Hand-over after the visit to a restaurant chain

The chain is short of evening staff. It wants a robot in the shape of a waitress that carries dishes on two trays, one above the other, from the kitchen to the table. Guests should enjoy it, so it has to look like a figure of adult height, 1.45 to 1.85 m. They would take 200 a year across their sites, at about €6,000 each, so aim for a build cost near €3,000.

The chain runs the machines itself and pays for repairs. Its own technician must be able to change a drive or a battery on site with hand tools.

What it has to do:
- Carry 15 kg on both trays together, with the tray floors between 0.7 and 1.2 m above the ground. Each tray takes a 200 mm plate with a glass beside it; the lower one must clear a 180 mm glass. Trays come off for washing.
- Follow the magnetic tape already laid, 30 mm wide, with bends down to 0.5 m radius, and stop at the 125 kHz floor cards.
- Travel at 0.6 m/s, pass gaps of 650 mm between chairs, and turn round in a 1.0 m aisle.
- Climb and descend 1:12 ramps, loaded, and cross 5 mm floor trims.
- Run 12 hours on 24 V at 38 W average, then recharge overnight within 10 hours.
- Weigh 40 kg, so that two people can lift it into a van.

Staff send it off from behind; the guest sends it home with a touch. It must stop for people in its way. An emergency stop must halt it within 0.25 m from full speed on the level, loaded. It must not tip when somebody pushes it forwards from behind with 40 N at 1.2 m height.

Indoor use only, on hard floors that are sometimes damp. The body is wiped down daily.

# The design

**What the brief asks of the machine**

The layout comes out at about 46 kg, so I size the drives for 61 kg loaded. A 1:12 ramp then asks for 61 × 9.81 / 12 = 50 N. The harder case is balance: the food stands a metre up and in front of the body.

**Standing up with the load in front**

1. *Drive wheels in the middle.* Two driven wheels, 420 mm apart, stand under the middle of the hem and steer by their difference in speed. Turning on the spot, the tray corners sweep a radius of 449 mm. With the drive axle at the rear castors, 186 mm further back, that radius would be about 620 mm, too much for the aisle.

2. *Omni wheels in front.* The trays' load acts 256 mm ahead of the middle, so the front supports must stand far forward. Two 100 mm omni wheels stand 200 mm ahead. They need no swivel room, and their contact point does not trail backwards. To climb a 5 mm edge from rest, a 100 mm wheel needs 0.48 of the load on it; a 50 mm castor needs 0.75. Small castors serve at the rear.

3. *Lead-acid batteries as ballast.* The payload overhangs the omni axles by 56 mm: 147 N × 0.056 m = 8.2 N·m. Two 12 V, 22 Ah blocks, 12.4 kg, lie low at the back, 342 mm behind those axles, and hold with 42 N·m. Lithium would weigh about half and come near the 40 kg target. But it costs more, and losing 21 N·m takes 17 N off the push at 1.2 m that the robot withstands: from an estimated 49 N to 32 N. I keep lead, and the mass goes to the chain as a question below.

**Keeping the tyres on the floor**

4. *Sprung drive units.* At the foot or crest of a ramp, a wheel between supports 200 mm ahead and 209 mm behind must move 200 × 209 / 409 / 12 = 8.5 mm. Rigid wheels would hang clear at the foot. Each gearmotor therefore sits on a 4 mm steel swing arm with about 10 mm of travel each way. A coil spring brings the tyre load to about 95 N. A 36 × 3 mm S355 twist beam joins the arms, so that the wheels rise together freely but resist sideways lean.

5. *Gearmotors.* Bought 24 V, 25 W units give 1.83 N·m at 120 rpm. On 106 mm tyres that is 0.67 m/s and 2 × 1.83 / 0.053 = 69 N, against 50 N for the ramp. The 3.3 N·m peak gives 125 N. A spring-applied brake holds 2.5 N·m a wheel, where the ramp asks for 1.3.

**A steel figure inside a plastic one**

6. *Mast, not a load-bearing shell.* A structural laminate body would need hand lay-up, and a cracked shell would stop the robot. Here a welded mast of four 20 × 1.2 mm tubes carries torso, arms, head and trays, and the shells bear only themselves and their fittings. The payload's moment at the mast is 147 N × 0.308 m = 45 N·m. Over tubes 60 mm apart, that is 380 N in each, or about 4 MPa. Eight hexagon pillars carry the mast over the chassis in two tiers, leaving room for drives and batteries.

7. *Fixed arms.* Nothing in the brief needs moving arms. Each core is a 25 × 2 mm steel tube with a square spigot, plugged into the shoulder bar and drawn tight by two M8 screws. The payload puts 147 × 0.331 / 2 = 24 N·m on each, or 32 MPa in bending. Four rubber buffers between hands and trays soften starts.

8. *Tray carrier.* Two 5 mm aluminium frames hang together on 3 mm struts; aluminium saves weight where it hurts balance most. The upper tray lies on its frame, located by feet in the frame's window, and the lower one hangs by its rim, so both lift off without tools. The lower frame hangs 243 mm under the upper one; at 208 mm, the leads under the hands would leave a glass only 150 mm. So low down the skirt stands further forward, and the lower tray is 272 mm deep: at 292 mm its frame would run 5 mm into the skirt.

**Shells for 200 a year**

9. *Formed, not injection moulded.* A mould for a shell a metre high costs tens of thousands of euros, which is hundreds per robot at this volume. Skirt, head and arm shells are vacuum formed in ABS, each split where it is widest so that it leaves its tool. The torso is rotationally moulded in PA6 as one hollow body, with no seam across the chest. Small mounts and trims are sintered from PA12 without tooling. Most mounts have pips that drop into drilled dimples, so bonding them needs no measuring.

**Finding the way and stopping**

10. A magnetic guide bar ahead of the axle reads the tape, and a card reader sits behind it. Two laser range sensors under the upper tray and two ultrasonic sensors low in the skirt watch the path; five more watch behind. A sensor in the skirt sees dishes in the middle of the lower tray. Touch keys on the struts send the robot home.

11. The stop button opens the coils of two series relays and both brakes, so drive power goes and the brakes close while the logic stays on. The brakes give 94 N: 94 / 61 = 1.5 m/s², and 0.67² / (2 × 1.5) = 0.15 m.

**Leads**

Electrics sit on one panel behind the rear hatch. The loom passes grommets and is tied to the mast. Each arm's leads are laid in before its shell closes and unplug behind the screen. No two sockets on the main board are alike except the brakes', which are interchangeable.

**How the pieces are made**

- Chassis, decks, swing arms, brackets, tray frames: laser cut, bent where needed.
- Mast: sawn tube and laser-cut plate, welded, powder coated.
- Arm cores: bent tube, welded, zinc plated.
- Pillars, pins, guide rods, hubs: turned. TPU tyres are moulded onto the hubs.
- Skirt, hatch, head, arm shells, trays, visor: vacuum formed and trimmed.
- Bought: gearmotors, batteries, omni wheels, castors, buffers, sensors, switches, screen, rail units.

**Order of assembly**

1. Chassis with castors, pivot forks, lower pillars, floor sensors and omni wheels.
2. Battery tray, middle deck, upper pillars.
3. Drive units from below, then the twist beam; batteries and strap.
4. Mast, electrics panel, loom.
5. Skirt, fitted out on the bench, lowered over the mast; six M6 screws in floating holes.
6. Torso, arms, screen, tray carrier, head.

For service, a drive drops out below once its leads, drop stop, twist beam and pivot pin are released. A battery lifts about 65 mm over the hatch sill, with about 28 mm left under the mast foot.

**Check against the brief**

- Height: met, 1,640 mm. Chair gap: met, 547 mm wide. Aisle: met, 0.90 m turning circle.
- Tray height: met; floors at 784 and 1,045 mm.
- Plate and glass: met for floor space; the smaller tray has about 341 × 211 mm of flat floor.
- 180 mm glass on the lower tray: to be tested at the sides. It clears in the middle of the width and under the hands, where 202 mm is left. Under the hands' leads it is 969 − 784 = 185 mm, so they may sag by 5 mm at most; how far they do must still be checked.
- Washable trays: met for lifting off. Whether ABS and the glued feet stand a dishwasher's rinse at over 80 °C must be tried, or another plastic chosen.
- Sending off and home: met; touch screen in the back, a touch key on each strut.
- Damp floors and daily wiping: to be tested; the base is open below, and the hatch's 4 mm gap has no seal. Both need guarding.
- Payload 15 kg: to be tested. Mast and arms are lightly stressed; buffers and tray frames are not worked out, and must be before release.
- Speed: met, 0.67 m/s at 24 V. Bends of 0.5 m: met, but the outer wheel runs 1.42 times as fast as the middle, so it slows to 0.47 m/s. That is under the 0.6 asked; will it do there, is a question to the chain.
- Tape and cards: to be tested.
- Ramp: met on torque; grip on a damp floor to be tested.
- 5 mm trim: to be tested. It needs an estimated 115 N of the 125 N peak, and good grip: 115 / 190 = 0.6 of the tyres' load, so a damp floor may call for stronger springs.
- 12 hours: to be tested with new batteries, missed with old ones. 38 W × 12 h = 456 Wh of 528 Wh leaves little for ageing: at 80%, the usual end of life, 422 Wh remain. It takes larger batteries, or earlier replacement if the chain agrees.
- 38 W at 24 V: to be tested. Screen, sensors, coils, brakes and 5 V rail take about 23 W, leaving 15 W for driving.
- Recharge: to be tested; 22 Ah / 3 A = 7.3 h, plus topping up.
- Emergency stop: 0.15 m by calculation if the tyres grip, without the delay of relays and brakes, which may be 0.15 s at most and must be checked; on a damp floor to be tested.
- 40 N push: estimated limit 49 N; to be tested.
- Stopping for people: missed. There is no contact bumper. The front of the lower frame and of the hem must get a contact strip that opens the same coils as the stop button; how far it must give, and how hard it presses on a person during the 0.15 m stop, has to be worked out and tested. The upper strip's lead also needs a way to the coils, as touch key and range sensor take all four pins of each arm plug. The model below doesn't have the strips yet; they, the buffers, the tray frames and the sideways stability hold up its release.
- Mass: missed, about 46 kg estimated against 40 kg. Question to the chain: may the two batteries be lifted into the van separately, which leaves 46 − 12.4 = 33.6 kg for two people?
- On-site repair: to be tried on the first machine. A drive is 110 mm high and the hem 20 mm up, so a safe way to raise the robot by over 90 mm has to be found.
- Cost: not costed; the parts must still be priced against the €3,000. Lead batteries, formed shells and untooled small parts serve it.

Other trade-offs: nothing senses dishes on the upper tray, so the touch keys must end a delivery. The lower frame stands about 14 mm off the skirt, and a full load may swing it up to 12 mm nearer. A formed shell can be out by more than the 2 mm left, so the buffers must become stiffer or the tray shallower. Sideways, the loaded robot stands upright only to an estimated 6.5 degrees; the twist beam limits the lean beyond that. With its centre of mass an estimated 0.57 m up, a 10 degree slope tips it with 61 × 9.81 × 0.57 × sin 10° = 59 N·m, and there it leans by only about 1 degree more. A side push of 40 N at 1.2 m makes 48 N·m, so it should stay on its wheels; that has to be tested, loaded and empty.

design.py (build123d, millimetres) builds the pieces and their assembly, and ends with product, the parts list, where each made piece names the folder of its shop programs. Its other words: bodies: what moves as one, the first standing still; joins: how the copies of a body hold; joints: a tree, each at 0 in the pose drawn; stops: copies that meet at the end of a range; rolls: how it runs on the floor; springs: their two ends; cables: drawn only; order: each copy with the way it comes from, and how far; show: about six seconds of the product at work; along: threaded on before the wire is fixed; carries: the load of its use; yearly: how many are made in a year; spec: the ratings, loads, sizes and flows of such a product; drives: what moves each axis; tools: tool points with their payload. Part 1 of 4:

FILE: design.py
"""Waitress robot with a two-tier tray. It faces -y; the origin lies on the floor under the middle of the hem."""

import math
from bisect import bisect
from functools import cache
from itertools import accumulate, pairwise

from build123d import *


# ---- Skirt. Rows: z, half width, front y, rear y
HEM_Z, SKIRT_TOP, SKIRT_WALL = 20, 1056, 2.8
SKIRT = [(-10, 270, -268, 272), (110, 274, -272, 276), (275, 266, -262, 274), (445, 245, -236, 263), (615, 214, -192, 237),
         (785, 170, -130, 193), (880, 140, -84, 164), (960, 115, -43, 135), (1020, 103, -23, 122), (1086, 99, -17, 119)]
SKIRT_LEVELS = [SKIRT[0][0] + (SKIRT[-1][0] - SKIRT[0][0]) * k / 30 for k in range(31)]
SKIRT_FULL, SKIRT_PROW = (2.0, 2.7), 0.09  # how full a section is in front and behind (2 is an ellipse), and how far its front draws in
SEAM_Y, SEAM_LEAN, SKIRT_DRAFT = -84, 6, 2
SEAM = Plane((0, SEAM_Y, 0), (-1, 0, 0), Vector(0, 1, 0).rotate(Axis.X, -SEAM_LEAN))
SEAM_LAND = 0.7  # what the cutter takes off the wall with the forming flange
REAR_WALL_OVER = 0.03  # the rear half forms a little full from its stock sheet, so its fittings seat so much further out
GLUE = 0.1
LAP, LAP_T, SEAM_STRIPS = 12, 2, (106, 570, 1035)  # a strip backs each seam and laps so far onto either half; the skirt's run between these heights
DIMPLE, PIP_PLAY = (4, 0.6), 0.2  # drilled blind from inside a shell: diameter, and depth without the point. Each bonded mount has two pips that stand in them

# ---- Torso; its lower end hangs 3 clear of the skirt. Rows: z, half width, front y, rear y, fullness in front and behind, y of the widest line
TORSO_WALL = 3
TORSO = [(915, 136, -74, 158, 1.85, 2.7, 12), (960, 122, -50.5, 141.5, 1.85, 2.7, 17), (1020, 110, -29.5, 128.5, 1.85, 2.7, 23), (1060, 107.5, -26, 127, 2.1, 2.7, 31),
         (1110, 116, -26, 144, 2.6, 2.7, 48), (1170, 127, -29, 173, 2.9, 3.0, 64), (1228, 139, -30, 192, 2.9, 3.2, 80), (1268, 144, -15, 196, 2.7, 3.1, 88),
         (1302, 142, 14, 191, 2.4, 2.7, 94), (1324, 112, 38, 183, 2.2, 2.3, 103), (1346, 70, 62, 168, 2.0, 2.0, 112), (1366, 43, 76, 156, 2.0, 2.0, 115),
         (1390, 37, 79, 151, 2.0, 2.0, 115), (1415, 36, 80, 150, 2.0, 2.0, 115)]
TORSO_TOP = 1390
# The breastplate meets a flat flank on each side in a soft crease, from the ribs to the shoulder. Rows: z, and how deep the flank cuts into the section
FLANK, FLANK_TURN, CREASE = [(1040, -10), (1085, 0), (1130, 10), (1228, 14), (1268, 7), (1302, 0), (1340, -10)], 33, 70  # CREASE: the higher, the sharper
TORSO_EDGE = [(-110, 922), (-58, 934), (-27, 960), (8, 1003), (55, 1032), (125, 1042), (170, 1042)]  # its lower edge, y and z
TRIM_VIEW, TRIM_THICK = 55, 2.5  # the raised trims on the ribs, seen from this angle off the front
TRIM = [(29, 1084), (52, 1090), (88, 1101), (118, 1121), (140, 1137), (146, 1124), (124, 1090), (94, 1067), (58, 1060), (36, 1068)]

# ---- Head. Rows: z, half width, front y, rear y, fullness in front; a dome above the brow
HEIGHT, HEAD_WALL, HEAD_SPLIT, HEAD_FOOT = 1640, 2.5, 122, 1384
HEAD = [(1370, 45, 70, 162, 2), (1394, 46, 68, 164, 2), (1408, 52, 58, 170, 2), (1425, 64, 46, 183, 2.1), (1450, 77, 36, 202, 2.2), (1478, 87, 29, 217, 2.3), (1506, 92, 26, 226, 2.3),
        (1536, 94, 26, 228, 2.3)]
VISOR = [(0, 1547), (35, 1549), (63, 1551), (77, 1543), (81, 1524), (74, 1495), (54, 1466), (28, 1447), (0, 1441)]  # half its outline, x and z
VISOR_GAP, VISOR_LAP = 0.3, 6
HEAD_LAP, FACE_PIPS = 10, (1429, 1560)  # a strip backs the head's seam and laps so far onto either half; the heights of the face frame's pips

# ---- Arms. Each lies in an upright plane that turns in toward the hand; its x and y count from the shoulder, across and along that plane
SHOULDER_X, SHOULDER_Y, ARM_TURN, ARM_WALL, ARM_SEAM = 196, 90, 6, 2.5, 0.16
# round the shoulder: inner x and z, outer x and z, y, half depth
SHOULDER_ROWS = [(-76, 1219, -76, 1301, -8, 36), (-58, 1218, -58, 1303, -7, 37), (-45, 1217, -26, 1305, -5, 38), (-39, 1214, 3, 1302, -4, 40), (-36, 1209, 24, 1288, -4, 41.5),
                 (-35, 1201, 35, 1263, -6, 42), (-35, 1188, 35, 1225, -13, 41), (-34, 1165, 34, 1177, -26, 38)]
# down to the fingertips: y, z, lean of the section from level, half width, half depth, fullness
ARM_ROWS = [(-43, 1120, 14, 33, 35, 2), (-59, 1068, 24, 32, 33, 2), (-73, 1030, 42, 31, 34, 2), (-97, 1011, 64, 30, 31, 2), (-133, 1008, 84, 29, 28, 2), (-191, 1008, 90, 27, 24, 2),
            (-256, 1009, 90, 26, 22, 2.2), (-307, 1009, 90, 37, 23, 2.4), (-352, 1010, 90, 41, 22.5, 2.5), (-388, 1013, 90, 37, 20, 2.4), (-408, 1016, 90, 29, 15, 2.2),
            (-417, 1018, 90, 19, 10, 2.1), (-420, 1019, 90, 10, 5, 2)]
CUFF = [(-40, 1206), (-15, 1257), (38, 1290)]  # the seam between shoulder cover and arm, x and z
LINER_T, LINER_LAP, LINER_BRIDGE, CUFF_LAP, FORMER_FLATS, FORMER_NOTCH = 1.5, 10, (1250, 1256), 8, (14, 18), 13  # FORMER_FLATS: from the core's axis to its feet and to its back
SHOULDER_HOLE = (86, 1259, 56)  # in the torso, under the cover: y, z and diameter
# ---- Chassis, decks and pillars
CHASSIS_Z, CHASSIS_T, CHASSIS_R = 70, 3, 256
FLOOR = CHASSIS_Z + CHASSIS_T
CASTORS = [(122, 186), (-122, 186)]  # as far out as they can swivel inside the hem
CASTOR_PITCH = 48
# The trays' load stands on two omni wheels. They neither trail nor need room to swivel, so they are large and stand close behind the hem.
# With 15 kg the rear castors stay down to 10.5 degrees of tilt or 125 N of braking, and a 5 mm edge asks the drives for 115 N
OMNI_D, OMNI_W, OMNI_X, OMNI_Y, OMNI_SLEEVE = 100, 38, 80, -200, (8.2, 12, 40)  # OMNI_SLEEVE: bore, outside, length
AXLE_BRACKET, AXLE_BRACKET_T, AXLE_BRACKET_HOLES = (26, 48, 32), 3, [(16, -15), (16, 15)]  # flange, length, leg
PILLARS = [(76, -140), (-76, -140), (125, 100), (-125, 100)]
PILLAR_L, PILLAR_AF, PILLAR_STUD, PILLAR_TAP, PILLAR_RELIEF = 130, 14, 14, 16, (6.2, 3)
DECK_T = 2
MID_Z = FLOOR + PILLAR_L
EARTH_AT = (152, 130)  # the chassis is bonded to the return here; the coat is masked round the hole
GROMMET_X, GROMMET_Y, GROMMET_HOLE, LEAD_HOLE = 17, -28, 25, 20
SKIRT_SCREWS = {"front": [(36, -243), (-36, -243)], "left": [(233, -76)], "right": [(-233, -76)], "rear left": [(188, 158)], "rear right": [(-188, 158)]}
FLOAT, LARGE_WASHER = 1.2, {5: (5.3, 15, 1), 6: (6.4, 18, 1.6)}  # the screws of skirt and chest float so far each way in the steel, under washers ISO 7093
SELF_TAPPING = {5: (8, 10, 7.2), 6: (10, 14, 8.8)}  # their inserts cut their own thread: outside diameter, length, hole

# ---- Drive units. The left one is drawn; the right one is its mirror image
WHEEL_D, WHEEL_W, WHEEL_X, TYRE_T, TYRE_CROWN = 106, 30, 210, 6, 1
AXLE_Z = WHEEL_D / 2
MOTOR_X, MOTOR_FACE, MOTOR_PCD, MOTOR_OFFSET, MOTOR_PILOT = 185, 80, 94, 15, 34  # 80 mm gearhead, its shaft off the middle
GEARHEAD_L, MOTOR_CAN, MOTOR_TAIL = 51, (60, 70), (44, 32)  # the tail holds the brake and the encoder
MOTOR_SHAFT, MOTOR_SHAFT_L, MOTOR_COLLAR, KEY, KEY_L = 10, 32, 6, 3, 20  # parallel key DIN 6885 A 3 x 3
MOTOR_HOLES = [(a * MOTOR_PCD / 8 ** 0.5, MOTOR_OFFSET + b * MOTOR_PCD / 8 ** 0.5) for a in (-1, 1) for b in (-1, 1)]
HUB_D, HUB_CHAMFER, HUB_BOSS, HUB_BOSS_L, HUB_BORE_L, HUB_RECESS, HUB_HOLES = WHEEL_D - 2 * TYRE_T, 1, 24, 4, 27, 80, (6, 52, 18)
RIM_GROOVES, RIM_HOLES = (16, 4, 1.5), (12, 5, 2)  # the tyre's keys. Two grooves: pitch, width, depth; blind holes between them: count, diameter, depth
PIVOT_Y, PIVOT_Z, PIVOT_D, SWING_T = -110, 35, 10, 4  # low and far ahead, so that braking lifts the wheel little; with its pin drawn, the unit drops out
SWING, RISE = 5.5, 5  # the wheel drops 10.6 and rises 9.5; the foot and the crest of a 1:12 ramp each ask for 8.5
PIVOT_X = MOTOR_X + SWING_T / 2
SLEEVE_D, SLEEVE_L, BUSH_D, BUSH_L, BUSH_FLANGE = 22, 50, 16, 10, (22, 3)
BUSH_PRESS = 0.04  # s7 in H7
FORK_T, FORK_W = 3, 40
FORK_GAP = SLEEVE_L + 2 * BUSH_FLANGE[1] + 0.6
FORK_SCREWS = [(a * 13, b * 10) for a in (-1, 1) for b in (-1, 1)]
CLIP_GROOVE, CLIP_T, PIN_END = 8, 1, 3  # retaining washer DIN 6799 8
CLIP_X = FORK_GAP / 2 + FORK_T + 0.2
# A twist beam joins the arms: the wheels rise and drop freely together, but need 6 N for each mm that they differ, so the robot leans on their track.
# With 15 kg on the trays it stands upright to 6.5 degrees sideways (1.1 m/s2), and at 10 degrees it leans by 1 more
BEAM_Y, BEAM_W, BEAM_T, BEAM_END, BEAM_HOLES = -69, 36, 3, 25, [(-9, 16), (9, 16)]
BEAM_Z = PIVOT_Z - BEAM_T / 2  # level with the pivots, so that it is not bent on edge
BUMP_Y, BUMP_STOP, BUMP_EDGE, BUMP_STUD, BUMP_PLATE = 90, (25, 21, 10), 1.5, 18, 2  # BUMP_STOP: across its root and its tip, height
SPRING_X, SPRING_Y, TAB_Y, WEB_Z = 163, 62, (46, 102), (80, 60)  # WEB_Z: the top of the web that carries the tab, at its root and its end
TAB_Z = round(CHASSIS_Z - BUMP_STOP[2] - (BUMP_Y + BUMP_STOP[1] / 2 - BUMP_EDGE - PIVOT_Y) * math.tan(math.radians(RISE)), 1)
SPRING_D, SPRING_WIRE, SPRING_COILS, SPRING_FREE = 20, 2, 24, 200  # 45 N as fitted; with the unit's weight, 95 N on the tyre, 65 N at full drop and 122 N at full rise
ROD_D, ROD_TIP, ROD_TIP_L, ROD_STUD, ROD_TAP, ROD_RELIEF, STOP_RUBBER = 12, 8, 44, 12, 11, (4.6, 2), 3
DROP_Z = PIVOT_Z + (TAB_Z - SWING_T - PIVOT_Z) / math.cos(math.radians(SWING)) - (SPRING_Y + LARGE_WASHER[5][1] / 2 - PIVOT_Y) * math.tan(math.radians(SWING))

# ---- Batteries and electrics
BATTERY, BATTERY_X, BATTERY_Y, BATTERY_TRAY_T = (77, 181, 167), 38.5, 142, 1.5  # 12 V 22 Ah lead-acid block
BATTERY_Z, BATTERY_WINDOW = FLOOR + BATTERY_TRAY_T, (120, 140, 15)  # BATTERY_WINDOW: through tray and chassis
BATTERY_SCREWS = [(a * 82.5, BATTERY_Y + b * 62) for a in (-1, 1) for b in (-1, 1)]  # their heads stop the batteries sideways
TIE_X, TIE_L, STRAP_T = 88, 200, 3
# The electrics panel stands on the mast and faces the hatch. On it, u runs to the right as seen through the hatch, and v is the height
PANEL, PANEL_V, PANEL_SCREWS, PANEL_GROMMET_V = (240, 256), 470, (433, 588), 463
RAIL_V, RAIL_L, RAIL_SCREWS, RAIL_STOP_U = 386, 154, 24, 72  # top-hat rail EN 60715, 35 x 7.5
RAIL_UNITS = {"return": (-61.5, 12, 52, 44), "guard": (-46.5, 17.5, 78, 62), "resistor": (-28.5, 17.5, 78, 62), "second relay": (-11.5, 16, 76, 68), "first relay": (5, 16, 76, 68),
              "breaker": (22.5, 17.5, 80, 70), "fuse": (40.5, 17.5, 78, 62), "charge fuse": (58.5, 17.5, 78, 62), "end stop": (RAIL_STOP_U, 8, 46, 34)}  # u, width, length, height
MAIN_BOARD, MAIN_V, DRIVER_BOARD, DRIVERS_AT = (210, 90), 536, (64, 46), [(-76, 464), (76, 464)]
BOARD_T, BOARD_EDGE, STANDOFF, STANDOFF_D = 1.6, 5, 12, 4.2
MAIN_HOLES = [(a * (MAIN_BOARD[0] / 2 - BOARD_EDGE), b * (MAIN_BOARD[1] / 2 - BOARD_EDGE)) for a in (-1, 0, 1) for b in (-1, 1)]
SOCKET_Y = 36
UPPER_SOCKETS = {"radio": -84, "left hand": -65, "right hand": -47, "face": -31, "screen": -15, "sonar": 18, "stop": 36, "charge": 49, "dish": 66, "button": 85}
LOWER_SOCKETS = {"power": -85, "coils": -67, "left driver": -49, "left encoder": -29, "left brake": -13, "right brake": 12, "guide": 26, "right encoder": 41, "right driver": 57, "reader": 76}
MAIN_SOCKETS = {name: (x, SOCKET_Y) for name, x in UPPER_SOCKETS.items()} | {name: (x, -SOCKET_Y) for name, x in LOWER_SOCKETS.items()} | {"voice": (97, -14)}
DRIVER_SOCKETS, FACE_SOCKET = {"power": (13, -15), "motor": (-13, -15), "signal": (-8, 16)}, (-24, -46)
MODULE, MODULE_PITCH, MODULES_U = (64, 42, 20), 76, {"voice": 99, "radio": -99}
GUIDE, READER = (160, 25, 26), (80, 60, 20)
GUIDE_Y, READER_Y, SENSOR_Z, SENSOR_PITCH, SENSOR_BRACKET_T, SENSOR_SCREW_Y, GUIDE_LEAD_Y = -118, 30, 38, 40, 2, 17, -177

# ---- Mast
TUBE, TUBE_WALL, MAST_T, FOOT_T, SHOULDER_T = 20, 1.2, 3, 4, 5
UPRIGHTS = [(45, 22), (-45, 22), (45, 82), (-45, 82)]
MAST_Y = (UPRIGHTS[0][1] + UPRIGHTS[2][1]) / 2
FOOT_Z, RIB_H = MID_Z + DECK_T + PILLAR_L, 40
MAST_BACK, RIVET_NUT = UPRIGHTS[2][1] + TUBE / 2, (7, 10, 1)  # blind rivet nut M5: hole, head, height of the head
PANEL_Y = MAST_BACK + RIVET_NUT[2]
LOOM, LOOM_TIES = 7.6, [(1, 670), (1, 790), (1, 910), (-1, 670)]  # the leads lie so deep on the rear uprights; side and height of each cable tie
BAR, BAR_WALL, BAR_L, BAR_Y, BAR_Z, BAR_BOLTS = 32, 2.5, 136, 75, 1260, (-56, -34, 34, 56)
SPIGOT, SPIGOT_CORNER, SPIGOT_L, SPIGOT_PILOT, SPIGOT_TAP = 25, 3, 52, (20.8, 15), 16
SPIGOT_NOSE, STOP_PIN = 19, (6, 40, 1.2)  # across the tip of the spigot's lead-in; spring pin ISO 8752: diameter, length, wall
SPIGOT_PLAY = (BAR - SPIGOT) / 2 - BAR_WALL  # a side, for the tube's tolerance and its seam; the spigot lies on the bore's floor and against its rear wall
CORE_Y, SPIGOT_Z = BAR_Y + SPIGOT_PLAY, BAR_Z - SPIGOT_PLAY
MAST_TOP = BAR_Z - BAR / 2 - SHOULDER_T
WAIST_Z, WAIST_TAB_Y, WAIST_SCREWS = 1046, 112, [(-15, 1072), (15, 1072)]
CHEST_Y, CHEST_SCREWS = 1, [(-20, 1217), (20, 1217)]
NECK_Y, NECK_TOP, NECK_SCREWS = BAR_Y + BAR / 2 + TUBE / 2, 1592, (1428, 1577)
ARM_SOCKETS, ARM_SOCKET_HOLE, SOCKET_PLATE_T = [(20, 1195), (-20, 1195)], 12.2, 2  # GX12, behind the screen's opening
SPEAKER_Z, SPEAKER_PITCH, SPEAKER_CUT = 985, 42, 48
SPEAKER_Y = UPRIGHTS[0][1] - TUBE / 2 - MAST_T
CORE_D, CORE_WALL, CORE_BEND, CORE_Z, CORE_START, ELBOW_Y, CORE_END_Y = 25, 2, 50, 1005.5, 74, 12, -266
PALM_T, PALM_W, BUFFER_H, BUFFER_PLATE, BUFFER_TAP, BUFFER_Y = 4, 22, 15, 1.5, 4, (-180, -293)

# ---- Tray carrier
TRAY_WALL, TRAY_DEPTH, TRAY_RIM, TRAY_SLOPE, TRAY_CORNER = 3.3, 18, 18, 7, 32
UPPER_TRAY, LOWER_TRAY = (456, 316, -235), (402, 272, -277)  # width, depth, y of the middle; the lower one has room to swing toward the skirt under load
FRAME_T, STRUT_T, STRUT_X, STRUT_FLANGE, STRUT_BAR = 5, 3, 204, 20, 16
UPPER_FRAME_Z = CORE_Z + CORE_D / 2 + PALM_T + BUFFER_H
LOWER_FRAME_Z = UPPER_FRAME_Z - 243  # leaves 185 under the hands' leads for a glass
STRUT_LEAN, STRUT_STEM, STRUT_Y = 18, 68, -218  # STRUT_Y: the stem's middle at the return key
STRUT_BARS = (-340, -128), (-380, -174)  # the head bar and the foot bar, from and to y
STRUT_SCREW_X, STRUT_SCREW_IN, STRUT_SINK, BUFFER_SINK = STRUT_X - 11.5, 12, 9.2, 10
UPPER_FRAME_Y, UPPER_WINDOW, TRAY_FOOT, TRAY_PLAY = -243, (276, 196), (20, 5), 0.5
RETURN_KEY, RETURN_KEY_Z, RETURN_KEY_PITCH, KEY_SOCKET = (86, 50, 25), 984, 60, -14
EYE, EYE_AT, EYE_PITCH = (31, 20, 11), (165, -356), 25

# ---- Fittings in the shells
BUTTON_Z, DISH_SENSOR_Z, SONAR_Z = 892, 819, (122, 150)
DISH_DIP = 6  # the dish sensor looks down by this angle: over the middle of the lower tray its beam is 18 above the floor
POD_HOLE, POD_FLANGE, POD_NOSE, POD_L = 32, 46, 12, 29
STOP_Z, POWER_Z, CHARGE_Z, RELEASE_X = 765, 710, 650, 60  # on the back
REAR_SONARS, REAR_SONAR_PITCH = range(-2, 3), 68  # a row low on the back; 300 behind it, their cones of 30 degrees cover more than the robot's width without a gap
COVER = [(0, 999), (55, 992), (88, 970), (108, 925), (111, 880), (96, 845), (50, 832), (0, 830)]  # half the opening under the waist: x, and up the seam plane
COVER_GAP, COVER_SCREW = 2, (100, 886)  # COVER_SCREW: x and z
COVER_KEEP, COVER_KEEP_T = (-9, 44, -45, 32), 3  # across and down from the screw
SCREEN, SCREEN_Y, SCREEN_Z, SCREEN_LEAN, SCREEN_CUT, SCREEN_PITCH = (190, 128), 194, 1230, 10, (166, 104, 11), (176, 114)
SCREEN_SEAT = Plane((0, SCREEN_Y, SCREEN_Z), (1, 0, 0), Vector(0, 1, 0).rotate(Axis.X, -SCREEN_LEAN))
PLINTH, PLINTH_DRAFT, PLINTH_EDGE = (202, 140, 16), 8, 6
SOUND_RINGS, SOUND_PITCH, SOUND_D = 3, 6.5, 2.6  # the patch of holes at the waist
HATCH, HATCH_V, HATCH_GAP = (230, 450, 36), 401, 4  # width, height and corner; its middle up the seam plane; the gap lets its hinged edge swing out past the skirt's
HINGE_X, HINGE_DEPTH, HINGE_V, HINGE_ARC, HINGE_NECK, HINGE_T = 147, 16, (-70, 70), 57, 16, 10
HINGE_CHEEK, HINGE_PLAY, HINGE_SHUT, HATCH_OPEN, LOCK_X = 5, 0.5, -108, 105, 90  # HINGE_SHUT: where the arm's spoke points
FACE_BOARD, FACE_CORNER, FACE_Y, FACE_Z, FACE_HOLES = (102, 122), 7, 73, 1505, [(-44, 55), (44, 55), (-44, -53), (44, -53)]

LOW, HIGH = (Align.CENTER, Align.CENTER, Align.MIN), (Align.CENTER, Align.CENTER, Align.MAX)
CLEAR = {3: 3.4, 4: 4.5, 5: 5.5, 6: 6.6, 8: 9}
CLINCH = {3: (4.2, 6.3, 1.5), 6: (8.7, 11, 4)}  # self-clinching nuts: hole, body across, body high
PITCH = {3: 0.5, 4: 0.7, 5: 0.8, 6: 1, 8: 1.25}


# ---- Sculpted bodies
def blend(rows, marks, s):
    """The row at s, on curves that pass through the given rows at their marks and never overshoot them."""
    steps = [b - a for a, b in pairwise(marks)]
    rates = [[(v - u) / h for u, v in zip(a, b)] for (a, b), h in zip(pairwise(rows), steps)]
    slopes = [rates[0], *([2 * p * q / (p + q) if p * q > 0 else 0 for p, q in zip(a, b)] for a, b in pairwise(rates)), rates[-1]]
    k = min(max(bisect(marks, s) - 1, 0), len(steps) - 1)
    t, h = (s - marks[k]) / steps[k], steps[k]
    return [(1 + 2 * t) * (1 - t) ** 2 * a + t * (1 - t) ** 2 * h * p + t * t * (3 - 2 * t) * b + t * t * (t - 1) * h * q
            for a, b, p, q in zip(rows[k], rows[k + 1], slopes[k], slopes[k + 1])]


def even(rows, count, sizes=4):
    """count rows at even steps; the first few numbers of a row measure the step."""
    marks = [0, *accumulate(math.dist(a[:sizes], b[:sizes]) for a, b in pairwise(rows))]
    return [blend(rows, marks, marks[-1] * k / (count - 1)) for k in range(count)]


def oval(turn, full):
    """A point of the unit oval of that fullness."""
    c, s = math.cos(turn), math.sin(turn)
    r = (abs(c) ** full + abs(s) ** full) ** (-1 / full)
    return r * c, r * s


def level_ring(z, half, front, rear, full_front, full_rear, mid, count=32):
    """A level section."""
    turns = [math.pi / 4 + 2 * math.pi * k / count for k in range(count)]
    spots = [oval(t, full_rear if math.sin(t) > 0 else full_front) for t in turns]
    return [Vector(half * c, mid + s * (rear - mid if s > 0 else mid - front), z) for c, s in spots]


def free_ring(centre, across, deep, full=2, count=16):
    """A section in any plane, from its two half axes."""
    return [centre + across * c + deep * s for c, s in (oval(math.pi / 8 + 2 * math.pi * k / count, full) for k in range(count))]


def middle(ring):
    return sum(ring, Vector()) / len(ring)


def sunk(rings, depth, closed):
    """The rings moved in by depth, square to their surface; the first and the last stay flat."""
    count, last = len(rings[0]), len(rings) - 1

    def normal(i, k):
        a, b = ((k - 1) % count, (k + 1) % count) if closed else (max(k - 1, 0), min(k + 1, count - 1))
        return (rings[i][b] - rings[i][a]).cross(rings[min(i + 1, last)][k] - rings[max(i - 1, 0)][k]).normalized()

    way = depth * math.copysign(1, normal(last // 2, count // 2).dot(middle(rings[last // 2]) - rings[last // 2][count // 2]))
    out = [[p + normal(i, k) * way for k, p in enumerate(ring)] for i, ring in enumerate(rings)]
    for i in (0, last):
        centre, level = middle(rings[i]), middle(out[i])
        flat = (rings[i][0] - centre).cross(rings[i][count // 4] - centre).normalized()
        out[i] = [p - flat * (p - level).dot(flat) for p in out[i]]
    return out


def hull(rings, depth=0, closed=True, span=0):
    """A smooth solid through the rings, or the one that lies depth inside it. An open ring is shut by a straight line.
    A body with sharp bends is lofted in lengths of span rings."""
    wires = []
    for ring in sunk(rings, depth, closed) if depth else rings:
        if closed:
            step, twice = len(ring) // 4, ring * 2
            way = [(twice[k + 1] - twice[k - 1]) * (2 / 3) - (twice[k + 2] - twice[k - 2]) / 12 for k in range(0, len(ring) + 1, step)]
            wires.append(Wire([Edge.make_spline(twice[q * step:(q + 1) * step + 1], way[q:q + 2], parameters=list(range(step + 1)), scale=False) for q in range(4)]))
        else:
            wires.append(Wire([Edge.make_spline(ring, parameters=list(range(len(ring)))), Edge.make_line(ring[-1], ring[0])]))
    if not span:
        return Solid.make_loft(wires)
    sides = [face for k in range(0, len(wires) - 1, span) for face in Shell.make_loft(wires[k:k + span + 1]).faces()]
    return Solid(Shell([Face(wires[0]), *sides, Face(wires[-1])]))


def seam_y(z):
    return SEAM_Y + z * math.tan(math.radians(SEAM_LEAN))


def skirt_point(z, turn, side):
    """A point of the front (side -1) or rear (1) half; turn runs from the left seam (0) to the right one (pi)."""
    _, half, front, rear = blend(SKIRT, [r[0] for r in SKIRT], z)
    deep = abs((rear if side > 0 else front) - seam_y(z))
    c, s = oval(turn, SKIRT_FULL[side > 0])
    return Vector((half - math.tan(math.radians(SKIRT_DRAFT)) * deep * s) * c * (1 - SKIRT_PROW * s * s * (side < 0)), seam_y(z) + side * deep * s, z)


@cache
def skirt_body(side, depth=0):
    """One half of the skirt as a solid; it runs past the hem, the top and the seam."""
    return hull([[skirt_point(z, math.pi * k / 28, side) for k in range(-1, 30)] for z in SKIRT_LEVELS], depth, closed=False)


def torso_ring(row):
    """A level section with its two front corners drawn in to the flanks."""
    ring, centre, way = level_ring(*row, count=64), Vector(0, row[-1], row[0]), Vector(1, 0, 0).rotate(Axis.Z, -FLANK_TURN)
    reach = [max(Vector(abs(p.X), p.Y - centre.Y).dot(way), 0) for p in ring]
    flank = max(reach) - blend(FLANK, [z for z, _ in FLANK], min(max(centre.Z, FLANK[0][0]), FLANK[-1][0]))[1]
    return [centre + (p - centre) * (1 + (r / flank) ** CREASE) ** (-1 / CREASE) for p, r in zip(ring, reach)]


@cache
def torso_body(depth=0):
    return hull([torso_ring(row) for row in even(TORSO, 36)], depth)


@cache
def head_body(depth=0):
    brow, half, front, rear, full = HEAD[-1]
    dome = [(brow + (HEIGHT - brow) * s, half * c, HEAD_SPLIT + (front - HEAD_SPLIT) * c, HEAD_SPLIT + (rear - HEAD_SPLIT) * c, 2 + (full - 2) * c * c)
            for c, s in ((math.cos(math.radians(a)), math.sin(math.radians(a))) for a in (*range(10, 90, 10), 85, 88.5))]
    return hull([level_ring(*row, 2, HEAD_SPLIT, count=24) for row in even(HEAD + dome, 44)], depth)


def arm_ring(row, fan):
    """A section of the arm. Where the sections fan out, y and depth go by a point's height, so that the arm is widest on its parting plane."""
    ring = free_ring(Vector(row[:3]), Vector(row[3:6]), Vector(row[6:9]), row[9], 24)
    if row[2] <= fan[1][2]:
        return ring
    centre, *level = (blend(fan, [r[2] for r in fan], min(z, fan[-1][2])) for z in (row[2], *(p.Z for p in ring)))
    return [Vector(p.X, row[1] + here[1] - centre[1] + (p.Y - row[1]) * here[7] / centre[7], p.Z) for p, here in zip(ring, level)]


@cache
def arm_body(depth=0):
    """The left arm, from the torso to the fingertips."""
    rows = [((xi + xo) / 2, y, (zi + zo) / 2, (xo - xi) / 2, 0, (zo - zi) / 2, 0, deep, 0, 2) for xi, zi, xo, zo, y, deep in SHOULDER_ROWS]
    rows += [(0, y, z, half, 0, 0, 0, deep * math.cos(math.radians(lean)), -deep * math.sin(math.radians(lean)), full) for y, z, lean, half, deep, full in ARM_ROWS]
    fan = rows[len(SHOULDER_ROWS) + 1:4:-1]
    return hull([arm_ring(blend(rows, range(len(rows)), k / 3), fan) for k in range(3 * len(rows) - 2)], depth, span=3)

# ---- Places and small helpers
def facing(origin, way, across=None):
    """The place at origin whose z points that way."""
    way = Vector(way).normalized()
    return Plane(origin, across or ((0, 1, 0) if abs(way.X) > 0.9 else (1, 0, 0)), way).location


def rod(start, way, d, length):
    return Solid.make_cylinder(d / 2, length, Plane(start, z_dir=way))


def block(x0, x1, y0, y1, z0, z1):
    return Solid.make_box(x1 - x0, y1 - y0, z1 - z0, Plane((x0, y0, z0)))


def holes(points, d):
    with BuildSketch() as pattern:
        with Locations(*points):
            Circle(d / 2)
    return pattern.sketch


def corners(size, inset=0, at=(0, 0)):
    return [(at[0] + a * (size[0] / 2 - inset), at[1] + b * (size[1] / 2 - inset)) for a in (-1, 1) for b in (-1, 1)]


def both_sides(points):
    return [(side * x, y) for side in (1, -1) for x, y in points]


def in_frame(part, place):
    """In the own coordinates of a piece that stands at that place."""
    with BuildPart() as piece:
        add(Plane(place).to_local_coords(part))
    return piece.part


def other_hand(part):
    with BuildPart() as piece:
        add(part.mirror(Plane.YZ))
    return piece.part


def skirt_normal(z, turn, side):
    along, up = skirt_point(z, turn + 0.01, side) - skirt_point(z, turn - 0.01, side), skirt_point(z + 1, turn, side) - skirt_point(z - 1, turn, side)
    return along.cross(up).normalized() * side


def skirt_turn(x, z, side):
    """The turn at which that half reaches x."""
    turn = math.pi / 2
    for _ in range(60):
        turn += (skirt_point(z, turn, side).X - x) / 300
    return turn


def skirt_seat(z, side, flange, nut, hole, x=0):
    """Where a round fitting's flange comes to lie on the skirt, and how far behind it its nut does."""
    turn, half = skirt_turn(x, z, side), blend(SKIRT, [r[0] for r in SKIRT], z)[1]
    centre, normal = skirt_point(z, turn, side), skirt_normal(z, turn, side)
    outer, inner = [], []
    for i in range(-16, 17):
        for k in range(-16 if x else 0, 17):
            p = skirt_point(z + i, turn + k / half, side) - centre
            high = p.dot(normal)
            reach = (p - normal * high).length
            outer += [high] * (hole / 2 - 0.5 <= reach <= flange / 2 + 0.3)
            inner += [high] * (hole / 2 - 0.5 <= reach <= nut / 2 + 0.3)
    seat = max(outer) + REAR_WALL_OVER * (side > 0)
    return facing(centre + normal * seat, normal, normal.cross(Vector(0, 0, side))), seat - min(inner) + SKIRT_WALL


def inside_skirt(z, degrees, side, depth=0):
    """The point that lies depth off the inside of that half, so many degrees round from the left seam."""
    turn = math.radians(degrees)
    out = Vector(*tuple(skirt_normal(z, turn, side))[:2])
    return skirt_point(z, turn, side) - out * ((SKIRT_WALL + depth) / out.dot(out))


def skirt_dimples(*spots):
    """The dimples of one mount, at z, degrees and side: each with its side, all drilled the same way."""
    way = sum((skirt_normal(z, math.radians(degrees), side) for z, degrees, side in spots), Vector())
    return [(spot[2], Plane(inside_skirt(*spot), z_dir=way)) for spot in spots]


def dimple(at, play=0):
    """What the drill takes out of a wall at that plane; with play, the pip that stands in it."""
    r, deep = (DIMPLE[0] - play) / 2, DIMPLE[1] - play / 2
    with BuildPart() as point:
        with BuildSketch(Plane.XZ):
            Polygon((0, -1.5), (r, -1.5), (r, deep), (0, deep + 0.6 * r), align=None)
        revolve(axis=Axis.Z)
    return point.part.moved(at.location)


def rear_skin(x, v):
    """The point of the skirt's back at x, v up the seam plane, in that plane's coordinates."""
    z, turn = v, math.pi / 2
    for _ in range(40):
        p = SEAM.to_local_coords(skirt_point(z, turn, 1))
        z, turn = z + v - p.Y, turn + (x - p.X) / 300
    return p


def hinge_plane():
    """z along the hatch's hinge, x toward the hatch, y outward."""
    ends = []
    for v in HINGE_V:
        p, q = (rear_skin(x, HATCH_V + v) for x in (HINGE_X, HATCH[0] / 2))
        ends.append((SEAM.from_local_coords(p), SEAM.from_local_coords(q)))
    (a, edge), (b, _) = ends
    axis = (b - a).normalized()
    toward = (edge - a - axis * (edge - a).dot(axis)).normalized()
    return Plane(a - axis.cross(toward) * HINGE_DEPTH, toward, axis), (b - a).length


def lock_plane():
    """z out of the hatch at its lock, x toward the edge that the cam reaches behind."""
    p, across, up = (SEAM.from_local_coords(rear_skin(-LOCK_X - dx, HATCH_V + dv)) for dx, dv in ((0, 0), (1, 0), (0, 1)))
    normal = (up - p).cross(across - p).normalized()
    return Plane(p + normal * 0.05, across - p, normal)


HINGE, HINGE_SPAN = hinge_plane()
LOCK, LOCK_SEAT, LOCK_GRIP, LOCK_HOLE = lock_plane(), 8, 16.2, (19.5, 16.4)  # cam lock 19 x 16 across the flats
# name: height, side, flange, nut across its corners, hole, x, depth behind the skin
FITTINGS = {"button": (BUTTON_Z, -1, 25, 28, 22.5, 0, 34), "sonar low": (SONAR_Z[0], -1, 20, 22, 16.5, 0, 20), "sonar high": (SONAR_Z[1], -1, 20, 22, 16.5, 0, 20),
            **{f"rear sonar {k}": (SONAR_Z[0], 1, 20, 22, 16.5, k * REAR_SONAR_PITCH, 20) for k in REAR_SONARS},
            "stop": (STOP_Z, 1, 29.5, 28, 22.5, 0, 47), "power": (POWER_Z, 1, 25, 28, 22.5, 0, 34), "release": (STOP_Z, 1, 25, 28, 22.5, RELEASE_X, 34),
            "charge": (CHARGE_Z, 1, 20, 22, 16.5, 0, 22)}
SEATS = {name: skirt_seat(*sizes[:6]) for name, sizes in FITTINGS.items()}
SONARS = [name for name in FITTINGS if "sonar" in name]
POD = Plane(skirt_point(DISH_SENSOR_Z, math.pi / 2, -1), (1, 0, 0), -SEAM.z_dir)
DISH_SEAT = facing(POD.origin, Vector(0, -1, 0).rotate(Axis.X, DISH_DIP)) * Pos(0, 0, POD_NOSE)
DISH_SENSOR = (23, 18.5, 48)  # flange, hole, length behind the flange
COVER_SCREWS = [skirt_seat(COVER_SCREW[1], 1, 8, 8, CLEAR[4], side * COVER_SCREW[0])[0] for side in (1, -1)]
PAD_H, PIP_Z = 32, FLOOR + 24
DIMPLES = {"front": skirt_dimples((PIP_Z, 80, -1), (PIP_Z, 100, -1)), "left": skirt_dimples((PIP_Z, 6, -1), (PIP_Z, 3, 1)), "right": skirt_dimples((PIP_Z, 174, -1), (PIP_Z, 177, 1)),
           "rear left": skirt_dimples((PIP_Z, 40, 1), (PIP_Z, 50, 1)), "rear right": skirt_dimples((PIP_Z, 140, 1), (PIP_Z, 130, 1)),
           "hinge": skirt_dimples((320, 122, 1), (420, 123, 1)), "keep": skirt_dimples((340, 62, 1), (400, 61, 1)),
           "cover left": skirt_dimples((860, 39, 1), (905, 32, 1)), "cover right": skirt_dimples((860, 141, 1), (905, 148, 1))}
SOUND_HOLE, SOUND_AT = 40, SEAM.to_local_coords(skirt_point(SPEAKER_Z, math.pi / 2, -1)).Y


# ---- Skirt and hatch
def hatch_prism(grow):
    with BuildPart() as prism:
        with BuildSketch(SEAM.offset(150)):
            with Locations((0, HATCH_V)):
                RectangleRounded(HATCH[0] + 2 * grow, HATCH[1] + 2 * grow, HATCH[2] + grow)
        extrude(amount=300)
    return prism.part


def whole_edge(half, grow):
    """A smooth closed edge from the points of its left half, top down; grown outward by grow."""
    edge = Edge.make_spline([Vector(x, y) for x, y in half + [(-x, y) for x, y in half[-2:0:-1]]], periodic=True)
    return Edge.make_spline([edge @ (k / 48) + (edge % (k / 48)).rotate(Axis.Z, 90) * grow for k in range(48)], periodic=True)


def cover_prism(grow):
    with BuildPart() as prism:
        with BuildSketch(SEAM.offset(30)):
            make_face([whole_edge(COVER, grow)])
        extrude(amount=200)
    return prism.part


SKIRT_AT = Rot(-SEAM_LEAN, 0, 0)


def squared(part):
    """In the own frame of skirt and hatch, which lies square to the seam."""
    with BuildPart() as piece:
        add(part, rotation=(SEAM_LEAN, 0, 0))
    return piece.part


def seam_edge(hand):
    """The left (1) or right (-1) edge of a half, in the seam's plane."""
    rim = [skirt_point(z, 0, 1) for z in range(HEM_Z - 28, SKIRT_TOP + 33, 12)]
    return Edge.make_spline([SEAM.to_local_coords(Vector(hand * (p.X - SEAM_LAND), p.Y, p.Z)) for p in rim])


def skirt_half(side):
    left, right = seam_edge(1), seam_edge(-1)
    with BuildPart() as half:
        with BuildSketch(SEAM):
            make_face([left, right, Edge.make_line(left @ 0, right @ 0), Edge.make_line(left @ 1, right @ 1)])
        extrude(amount=side * 400)
        add(skirt_body(side), mode=Mode.INTERSECT)
        add(block(-300, 300, -300, 300, HEM_Z, SKIRT_TOP), mode=Mode.INTERSECT)
        add(skirt_body(side, SKIRT_WALL), mode=Mode.SUBTRACT)
        for name, (_, on, _, _, hole, *_) in FITTINGS.items():
            if on == side:
                with Locations(SEATS[name][0]):
                    Cylinder(hole / 2, 24, mode=Mode.SUBTRACT)
        add([dimple(at) for mount in DIMPLES.values() for on, at in mount if on == side], mode=Mode.SUBTRACT)
        if side > 0:
            add([hatch_prism(0), cover_prism(0)], mode=Mode.SUBTRACT)
        else:
            with Locations(POD):
                Cylinder(POD_HOLE / 2, 40, mode=Mode.SUBTRACT)
            with BuildSketch(SEAM):  # lets the speaker's sound through
                with Locations((0, SOUND_AT)):
                    Circle(SOUND_HOLE / 2)
            extrude(amount=-120, mode=Mode.SUBTRACT)
    return squared(half.part)


def make_skirt_front():
    return skirt_half(-1)


def make_skirt_rear():
    return skirt_half(1)


def along_seam(low, high, side):
    """The place of a seam strip: z along its chord, y square to the seam."""
    start, end = (inside_skirt(z, 90 - 90 * side, 1) for z in (low, high))
    return facing(start, end - start, SEAM.z_dir.cross(end - start))


STRIPS = {(part, side): along_seam(*ends, side) for part, ends in zip(("lower", "upper"), pairwise(SEAM_STRIPS)) for side in (1, -1)}


def seam_strip(part, low, high):
    """It is bonded into the rear half; the front half then slides over it."""
    with BuildPart() as strip:
        for z in SKIRT_LEVELS:
            reach = {side: LAP / (inside_skirt(z, 1, side) - inside_skirt(z, 0, side)).length for side in (1, -1)}
            with BuildSketch(Plane.XY.offset(z)):
                with BuildLine():
                    for side, degrees in reach.items():
                        arcs = [ThreePointArc(*[tuple(inside_skirt(z, *at, depth))[:2] for at in ((0, 1), (degrees / 2, side), (degrees, side))]) for depth in (GLUE, GLUE + LAP_T)]
                        Line(arcs[0] @ 1, arcs[1] @ 1)
                make_face()
        loft()
        add(block(0, 300, -300, 300, low, high), mode=Mode.INTERSECT)
    return in_frame(strip.part, STRIPS[part, 1])


@cache
def make_seam_strip_lower_left():
    return seam_strip("lower", SEAM_STRIPS[0], SEAM_STRIPS[1] - 1)


@cache
def make_seam_strip_upper_left():
    return seam_strip("upper", *SEAM_STRIPS[1:])


def make_seam_strip_lower_right():
    return other_hand(make_seam_strip_lower_left())


def make_seam_strip_upper_right():
    return other_hand(make_seam_strip_upper_left())


def pips(mount):
    return [dimple(at, PIP_PLAY) for _, at in DIMPLES[mount]]


LEAD_CLIP, CLIP_Z, CLIP_DEPTH = (8, 4.2, 3, 8), FLOOR + 26, 6.5  # outside, bore, mouth, length
LEAD_CLIPS = {"front": [(79, -1), (101, -1)], "left": [(3, 1)], "rear left": [(41, 1)]}  # degrees and side


def along_skirt(degrees, side):
    """A clip's place: z along the lead, x up."""
    before, here, after = (inside_skirt(CLIP_Z, degrees + step, side, CLIP_DEPTH) for step in (-1, 0, 1))
    return Plane(here, (0, 0, 1), ((after - before).X, (after - before).Y, 0))


def skirt_bracket(name, extent, sides):
    """A pad that is bonded inside the skirt, with a foot on the chassis, a boss for each M6 insert, and clips for the leads of the front sonars."""
    (x0, x1, y0, y1), screws = extent, SKIRT_SCREWS[name]
    outside, bore, mouth, long = LEAD_CLIP
    with BuildPart() as bracket:
        for side in sides:
            pad = (skirt_body(side, SKIRT_WALL + GLUE) & block(x0, x1, y0, y1, FLOOR, FLOOR + PAD_H)).split(SEAM, Keep.TOP if side > 0 else Keep.BOTTOM)
            room = skirt_body(side, SKIRT_WALL + 3.5) & block(-300, 300, -300, 300, FLOOR + 3, FLOOR + 40)
            webs = [Rot(0, 0, math.degrees(math.atan2(y, x))) * block(math.hypot(x, y), 300, -2, 2, FLOOR - 1, FLOOR + 18) for x, y in screws]
            add(pad - room.cut(*webs))
        Cylinder(math.hypot(*screws[0]) - 9, 300, mode=Mode.SUBTRACT)
        with Locations(*[(x, y, FLOOR) for x, y in screws]):
            Cylinder(SELF_TAPPING[6][0], 20, align=LOW)
            Cylinder(SELF_TAPPING[6][2] / 2, 17, align=LOW, mode=Mode.SUBTRACT)
        with BuildSketch(*[along_skirt(*at) for at in LEAD_CLIPS[name]]):
            Circle(outside / 2)
            Circle(bore / 2, mode=Mode.SUBTRACT)
            Rectangle(outside, mouth, align=(Align.MIN, Align.CENTER), mode=Mode.SUBTRACT)
        extrude(amount=long / 2, both=True)
        add(pips(name))
    return bracket.part


def make_skirt_bracket_front():
    return skirt_bracket("front", (-58, 58, -300, -200), [-1])


@cache
def make_skirt_bracket_rear_left():
    return skirt_bracket("rear left", (178, 300, 146, 300), [1])


def make_skirt_bracket_rear_right():
    return other_hand(make_skirt_bracket_rear_left())


@cache
def make_skirt_bracket_left():
    """It also bridges the seam."""
    return skirt_bracket("left", (222, 300, -108, -42), [-1, 1])


def make_skirt_bracket_right():
    return other_hand(make_skirt_bracket_left())


def make_sensor_pod():
    """Bonded into the sloping skirt from behind; its two faces lie square to the dish sensor."""
    with BuildPart() as pod:
        with Locations(POD):
            Cylinder(POD_FLANGE / 2, 60)
        add(skirt_body(-1, SKIRT_WALL + GLUE), mode=Mode.INTERSECT)
        add(skirt_body(-1, SKIRT_WALL + GLUE + LAP_T), mode=Mode.SUBTRACT)
        with BuildPart():
            with Locations(POD):
                Cylinder(POD_HOLE / 2 - 0.15, 60)
            with Locations(DISH_SEAT):
                Box(60, 60, POD_L, align=HIGH, mode=Mode.INTERSECT)
        with Locations(DISH_SEAT):
            Cylinder(DISH_SENSOR[1] / 2, 3 * POD_L, mode=Mode.SUBTRACT)
    return pod.part


def make_service_cover():
    """With it off, a hand reaches the nuts and plugs of start button, dish sensor, stop button and switches, and the loom's ties."""
    with BuildPart() as cover:
        add(cover_prism(-COVER_GAP) & skirt_body(1))
        add(skirt_body(1, SKIRT_WALL), mode=Mode.SUBTRACT)
        with Locations(*COVER_SCREWS):
            Cylinder(CLEAR[4] / 2, 12, mode=Mode.SUBTRACT)
    return squared(cover.part)


COVER_INSERTS = [at * Pos(0, 0, -SKIRT_WALL - 0.2) for at in COVER_SCREWS]


@cache
def make_cover_keep_left():
    """Bonded behind the side of the opening: the cover's rebate, with a boss for an M4 insert."""
    with BuildPart() as keep:
        add(COVER_SCREWS[0] * block(*COVER_KEEP, -30, 5))
        add(skirt_body(1, SKIRT_WALL + GLUE + COVER_KEEP_T), mode=Mode.SUBTRACT)
        with Locations(COVER_SCREWS[0]):
            Cylinder(5.5, 14, align=HIGH)
            Cylinder(2.5, 14, align=HIGH, mode=Mode.SUBTRACT)
        add(skirt_body(1, SKIRT_WALL + GLUE), mode=Mode.INTERSECT)
        add(pips("cover left"))
    return keep.part


def make_cover_keep_right():
    return other_hand(make_cover_keep_left())


def make_hatch():
    with BuildPart() as hatch:
        add(hatch_prism(-HATCH_GAP) & skirt_body(1))
        add(skirt_body(1, SKIRT_WALL), mode=Mode.SUBTRACT)
        with Locations(LOCK.location):
            Cylinder(LOCK_HOLE[0] / 2, 20, mode=Mode.SUBTRACT)
    return squared(hatch.part)


def hatch_pad(x0, x1, v0, v1, thick):
    """A strip that is bonded behind the hatch or beside it; x and v count from the hatch's middle."""
    return SEAM.location * block(x0, x1, HATCH_V + v0, HATCH_V + v1, 250, 400) - skirt_body(1, SKIRT_WALL + thick)


HINGE_LEVELS, HINGE_W = (0, HINGE_SPAN), HINGE_T + 2 * (HINGE_PLAY + HINGE_CHEEK)
RIB_EDGE = [(46, 16), (70, 16), (94, 16), (118, 15), (142, 14), (166, 13), (190, 11.5), (214, 10), (236, 8)]  # along the hatch from the hinge, and the rib's depth there


def behind_hatch(x, level):
    """How far out a rib at that level of the hinge may reach, x from the hinge."""
    rays = [Axis(HINGE.from_local_coords((x, -100, level + way * HINGE_T / 2)), HINGE.y_dir) for way in (-1, 1)]
    return min(max(HINGE.to_local_coords(p).Y for p, _ in skirt_body(1, SKIRT_WALL + GLUE).find_intersection_points(ray)) for ray in rays)


def hinge_arm(level):
    """A swan neck that carries the flush hatch out through its opening, and runs on across it as a rib.
    Its fork holds it in place while the hatch is bonded on, lying shut on its rebates."""
    outer = [(x, behind_hatch(x, level)) for x, _ in RIB_EDGE]
    inner = [(x, y - deep) for (x, y), (_, deep) in zip(outer, RIB_EDGE)]
    spoke = Vector(2 * HINGE_ARC, 0).rotate(Axis.Z, HINGE_SHUT)
    with BuildPart() as arm:
        with BuildSketch():
            Circle(HINGE_ARC + HINGE_NECK / 2)
            Circle(HINGE_ARC - HINGE_NECK / 2, mode=Mode.SUBTRACT)
            Polygon((0, 0), spoke, (spoke.length, spoke.Y), (spoke.length, inner[0][1] + 4), (0, inner[0][1] + 4), align=None, mode=Mode.INTERSECT)
            with Locations(Location((0, 0), HINGE_SHUT) * Pos(HINGE_ARC / 2, 0)):
                SlotCenterToCenter(HINGE_ARC, HINGE_NECK)
            with BuildLine():
                for edge in (outer, inner):
                    for k in range(0, len(edge) - 1, 2):
                        ThreePointArc(*edge[k:k + 3])
                Line(outer[0], inner[0])
                Line(outer[-1], inner[-1])
            make_face()
            Circle(CLEAR[5] / 2, mode=Mode.SUBTRACT)
        extrude(amount=HINGE_T)
    return arm.part


def make_hinge_arm_lower():
    return hinge_arm(HINGE_LEVELS[0])


def make_hinge_arm_upper():
    return hinge_arm(HINGE_LEVELS[1])


def make_hinge_bracket():
    """Two forks whose cheeks run on as ribs round the skirt; the block between the cheeks stops the open hatch. The pad's edge is a rebate for the shut one."""
    with BuildPart() as bracket:
        add(hatch_pad(HATCH[0] / 2 - 8, HATCH[0] / 2 + 14, HINGE_V[0] - 14, HINGE_V[1] + 14, 5))
        add(HINGE.location * block(-60, 30, -30, 30, HINGE_LEVELS[0] - HINGE_W / 2, HINGE_LEVELS[1] + HINGE_W / 2) - skirt_body(1, SKIRT_WALL + 3.1))
        for level in HINGE_LEVELS:
            for way in (-1, 1):
                with BuildSketch(HINGE.offset(level + way * (HINGE_T / 2 + HINGE_PLAY))):
                    Polygon((-60, -9), (7, -9), (30, 3), (30, 30), (-60, 30), align=None)
                    Circle(CLEAR[5] / 2, mode=Mode.SUBTRACT)
                extrude(amount=way * HINGE_CHEEK)
            with BuildSketch(HINGE.offset(level)):
                with Locations(Location((0, 0), HINGE_SHUT + HATCH_OPEN) * Pos(17, HINGE_NECK / 2)):
                    Rectangle(11, 20, align=Align.MIN)
            extrude(amount=HINGE_W / 2 - 1, both=True)
        add(skirt_body(1, SKIRT_WALL + GLUE), mode=Mode.INTERSECT)
        add(pips("hinge"))
    return bracket.part


def make_lock_seat():
    """It gives the lock's nut a flat, and keeps the barrel from turning."""
    with BuildPart() as seat:
        with BuildSketch(LOCK):
            Circle(15)
            with BuildSketch(mode=Mode.SUBTRACT):
                Circle(LOCK_HOLE[0] / 2)
                Rectangle(*LOCK_HOLE, mode=Mode.INTERSECT)
        extrude(amount=-LOCK_SEAT)
        add(skirt_body(1, SKIRT_WALL + GLUE), mode=Mode.INTERSECT)
    return seat.part


def make_lock_keep():
    """The hatch closes on its front; the cam runs up a ramp behind its block."""
    with BuildPart() as keep:
        add(hatch_pad(-HATCH[0] / 2 - 24, 8 - HATCH[0] / 2, -45, 45, 5))
        with BuildSketch(Plane(LOCK.location * Plane.YZ.offset(24).location)):
            Polygon((-14, 0), (-14, 2 - LOCK_GRIP), (-6, -LOCK_GRIP), (6, -LOCK_GRIP), (14, 2 - LOCK_GRIP), (14, 0), align=None)
        extrude(amount=14)
        add(skirt_body(1, SKIRT_WALL + GLUE), mode=Mode.INTERSECT)
        add(pips("keep"))
    return keep.part


# ---- Torso
@cache
def torso_shape(depth=0):
    """The torso with the plinth of the touch screen."""
    with BuildPart() as plinth:
        with BuildSketch(SCREEN_SEAT.offset(-depth)):
            inset = depth * math.tan(math.radians(45 - PLINTH_DRAFT / 2))
            RectangleRounded(PLINTH[0] - 2 * inset, PLINTH[1] - 2 * inset, PLINTH[2] - inset)
        extrude(amount=depth - 80, taper=-PLINTH_DRAFT)
        fillet(plinth.faces().sort_by(Axis.Y)[-1].edges(), PLINTH_EDGE - depth)
    return torso_body(depth) + plinth.part


SOUND_HOLES = [(0, SPEAKER_Z)] + [(SOUND_PITCH * n * math.cos(math.pi * k / 3 / n), SPEAKER_Z + SOUND_PITCH * n * math.sin(math.pi * k / 3 / n)) for n in range(1, SOUND_RINGS + 1) for k in range(6 * n)]

SCREEN_SCREWS = [SCREEN_SEAT.location * Pos(x, y) for x, y in corners(SCREEN_PITCH)]
WAIST_HOLE, WAIST_SINK, WAIST_SLEEVE, WAIST_WASHER = 17, 13, (6.2, 8, 9), (6.4, 12, 1.6)  # sleeve and washer: bore, outside, length
WAIST_SEAT = WAIST_TAB_Y + WAIST_SLEEVE[2]


@cache
def chest_dimples():
    """Drilled through the screen's opening."""
    rays = [Axis((side * (CHEST_SCREWS[1][0] + 14), 0, CHEST_SCREWS[0][1]), (0, -1, 0)) for side in (1, -1)]
    return [Plane(min((p for p, _ in torso_body(TORSO_WALL).find_intersection_points(ray)), key=lambda p: p.Y), z_dir=ray.direction) for ray in rays]


def make_torso():
    """One hollow moulding, cut open at the waist, the neck, the shoulders and the screen."""
    with BuildPart() as torso:
        add(torso_shape())
        add(torso_shape(TORSO_WALL), mode=Mode.SUBTRACT)
        with BuildSketch(Plane.YZ):
            with BuildLine():
                Spline(*TORSO_EDGE)
                Polyline(TORSO_EDGE[-1], (TORSO_EDGE[-1][0], 880), (TORSO_EDGE[0][0], 880), TORSO_EDGE[0])
            make_face()
            with Locations(SHOULDER_HOLE[:2]):
                Circle(SHOULDER_HOLE[2] / 2)
        extrude(amount=200, both=True, mode=Mode.SUBTRACT)
        add(block(-100, 100, 0, 200, TORSO_TOP, HEIGHT), mode=Mode.SUBTRACT)
        with BuildSketch(SCREEN_SEAT):
            RectangleRounded(*SCREEN_CUT)
            add(holes(corners(SCREEN_PITCH), CLEAR[3]))
        extrude(amount=-8, mode=Mode.SUBTRACT)
        with BuildSketch(Plane.XZ):
            add(holes(SOUND_HOLES, SOUND_D))
        extrude(amount=70, mode=Mode.SUBTRACT)
        add([rod((x, WAIST_TAB_Y, z), (0, 1, 0), WAIST_HOLE, 40) for x, z in WAIST_SCREWS], mode=Mode.SUBTRACT)
        add([dimple(at) for at in chest_dimples()], mode=Mode.SUBTRACT)
    return torso.part


def make_screen_strip():
    """Bonded behind the plinth, beside its opening; it takes two M3 inserts."""
    with BuildPart() as strip:
        with BuildSketch():
            SlotOverall(SCREEN_PITCH[1] + 9, 9, rotation=90)
            add(holes([(0, way * SCREEN_PITCH[1] / 2) for way in (-1, 1)], 4), mode=Mode.SUBTRACT)
        extrude(amount=-7)
    return strip.part


def make_chest_block():
    """Bonded inside the chest; it takes two M5 inserts."""
    with BuildPart() as chest:
        with BuildSketch(Plane.XZ.offset(-CHEST_Y)):
            with Locations((0, CHEST_SCREWS[0][1])):
                RectangleRounded(2 * CHEST_SCREWS[1][0] + 44, 44, 8)
        extrude(amount=50)
        add(torso_body(TORSO_WALL + 3), mode=Mode.SUBTRACT)
        add([rod((x, CHEST_Y, z), (0, -1, 0), 2 * SELF_TAPPING[5][0], 50) for x, z in CHEST_SCREWS])
        add(block(CHEST_SCREWS[0][0], CHEST_SCREWS[1][0], CHEST_Y - 50, CHEST_Y - 1, CHEST_SCREWS[0][1] - 1.5, CHEST_SCREWS[0][1] + 1.5))
        add([rod((x, CHEST_Y, z), (0, -1, 0), SELF_TAPPING[5][2], 14) for x, z in CHEST_SCREWS], mode=Mode.SUBTRACT)
        add(torso_body(TORSO_WALL + GLUE), mode=Mode.INTERSECT)
        add([dimple(at, PIP_PLAY) for at in chest_dimples()])
    return chest.part


def make_waist_block():
    """Bonded inside the small of the back, with a collar in each of its holes; the heads of two M6 screws sink into it, and clamp through steel sleeves."""
    with BuildPart() as waist:
        with BuildSketch(Plane.XZ.offset(-WAIST_TAB_Y)):
            with Locations((0, WAIST_SCREWS[0][1])):
                RectangleRounded(2 * WAIST_SCREWS[1][0] + 28, 26, 8)
            add(holes(WAIST_SCREWS, WAIST_SLEEVE[1] + 0.2), mode=Mode.SUBTRACT)
        extrude(amount=-30)
        add(torso_body(TORSO_WALL + GLUE), mode=Mode.INTERSECT)
        add([rod((x, WAIST_SEAT, z), (0, 1, 0), WAIST_HOLE - 0.3, 30) & torso_body(0.5) for x, z in WAIST_SCREWS])
        add([rod((x, WAIST_SEAT, z), (0, 1, 0), WAIST_SINK, 30) for x, z in WAIST_SCREWS], mode=Mode.SUBTRACT)
    return waist.part


TRIM_WAY = Vector(0, -1, 0).rotate(Axis.Z, TRIM_VIEW)


@cache
def make_rib_trim_left():
    with BuildPart() as trim:
        with BuildSketch(Plane((0, 0, 0), TRIM_WAY.rotate(Axis.Z, 90), TRIM_WAY)):
            with BuildLine():
                Spline(*TRIM, periodic=True)
            make_face()
        extrude(amount=160)
        add(torso_body(-TRIM_THICK), mode=Mode.INTERSECT)
        add(torso_body(-GLUE), mode=Mode.SUBTRACT)
    return trim.part


def make_rib_trim_right():
    return other_hand(make_rib_trim_left())


# ---- Head
def visor_prism(grow):
    with BuildPart() as prism:
        with BuildSketch(Plane.XZ):
            make_face([whole_edge(VISOR, grow)])
        extrude(amount=15 - HEAD_SPLIT)
    return prism.part


def make_visor():
    with BuildPart() as visor:
        add(visor_prism(0) & head_body())
        add(head_body(HEAD_WALL), mode=Mode.SUBTRACT)
    return visor.part


HEAD_SCREW_Y, HEAD_SCREW_SINK, HEAD_SCREW_HOLE = NECK_Y - TUBE / 2 - 8 + 60, 8, 11
NECK_SADDLE, NECK_PLAY = (3, 16, 7), 0.15  # wall, height, and how far its cheeks reach along the tube's sides


@cache
def face_dimples():
    """Over and under the visor's opening."""
    rays = [Axis((0, HEAD_SPLIT, z), (0, -1, 0)) for z in FACE_PIPS]
    return [Plane(min((p for p, _ in head_body(HEAD_WALL).find_intersection_points(ray)), key=lambda p: p.Y), z_dir=ray.direction) for ray in rays]


def neck_saddles(side):
    """At the ends of the posts in front of the neck tube (side -1) or behind it (1); their cheeks keep the head from turning on it."""
    (wall, high, cheek), face, half = NECK_SADDLE, NECK_Y + side * TUBE / 2, TUBE / 2 + NECK_PLAY
    with BuildPart() as saddles:
        with BuildSketch(*[Plane((0, face, z), (side, 0, 0), (0, 0, 1)) for z in NECK_SCREWS]):
            Polygon(*mirrored([(half, 0), (half, 1 - cheek), (half + 1, -cheek), (half + wall, -cheek), (half + wall, wall)]), align=None)
        extrude(amount=high / 2, both=True)
    return saddles.part.solids()


def make_head_front():
    with BuildPart() as head:
        add(head_body() & block(-120, 120, 0, HEAD_SPLIT - GLUE, HEAD_FOOT, HEIGHT + 5))
        add(head_body(HEAD_WALL), mode=Mode.SUBTRACT)
        add(visor_prism(VISOR_GAP), mode=Mode.SUBTRACT)
        add([dimple(at) for at in face_dimples()], mode=Mode.SUBTRACT)
    return head.part


def make_head_rear():
    with BuildPart() as head:
        add(head_body() & block(-120, 120, HEAD_SPLIT + GLUE, 260, HEAD_FOOT, HEIGHT + 5))
        add(head_body(HEAD_WALL), mode=Mode.SUBTRACT)
        add([rod((0, HEAD_SCREW_Y, z), (0, 1, 0), HEAD_SCREW_HOLE, 130) for z in NECK_SCREWS], mode=Mode.SUBTRACT)
    return head.part
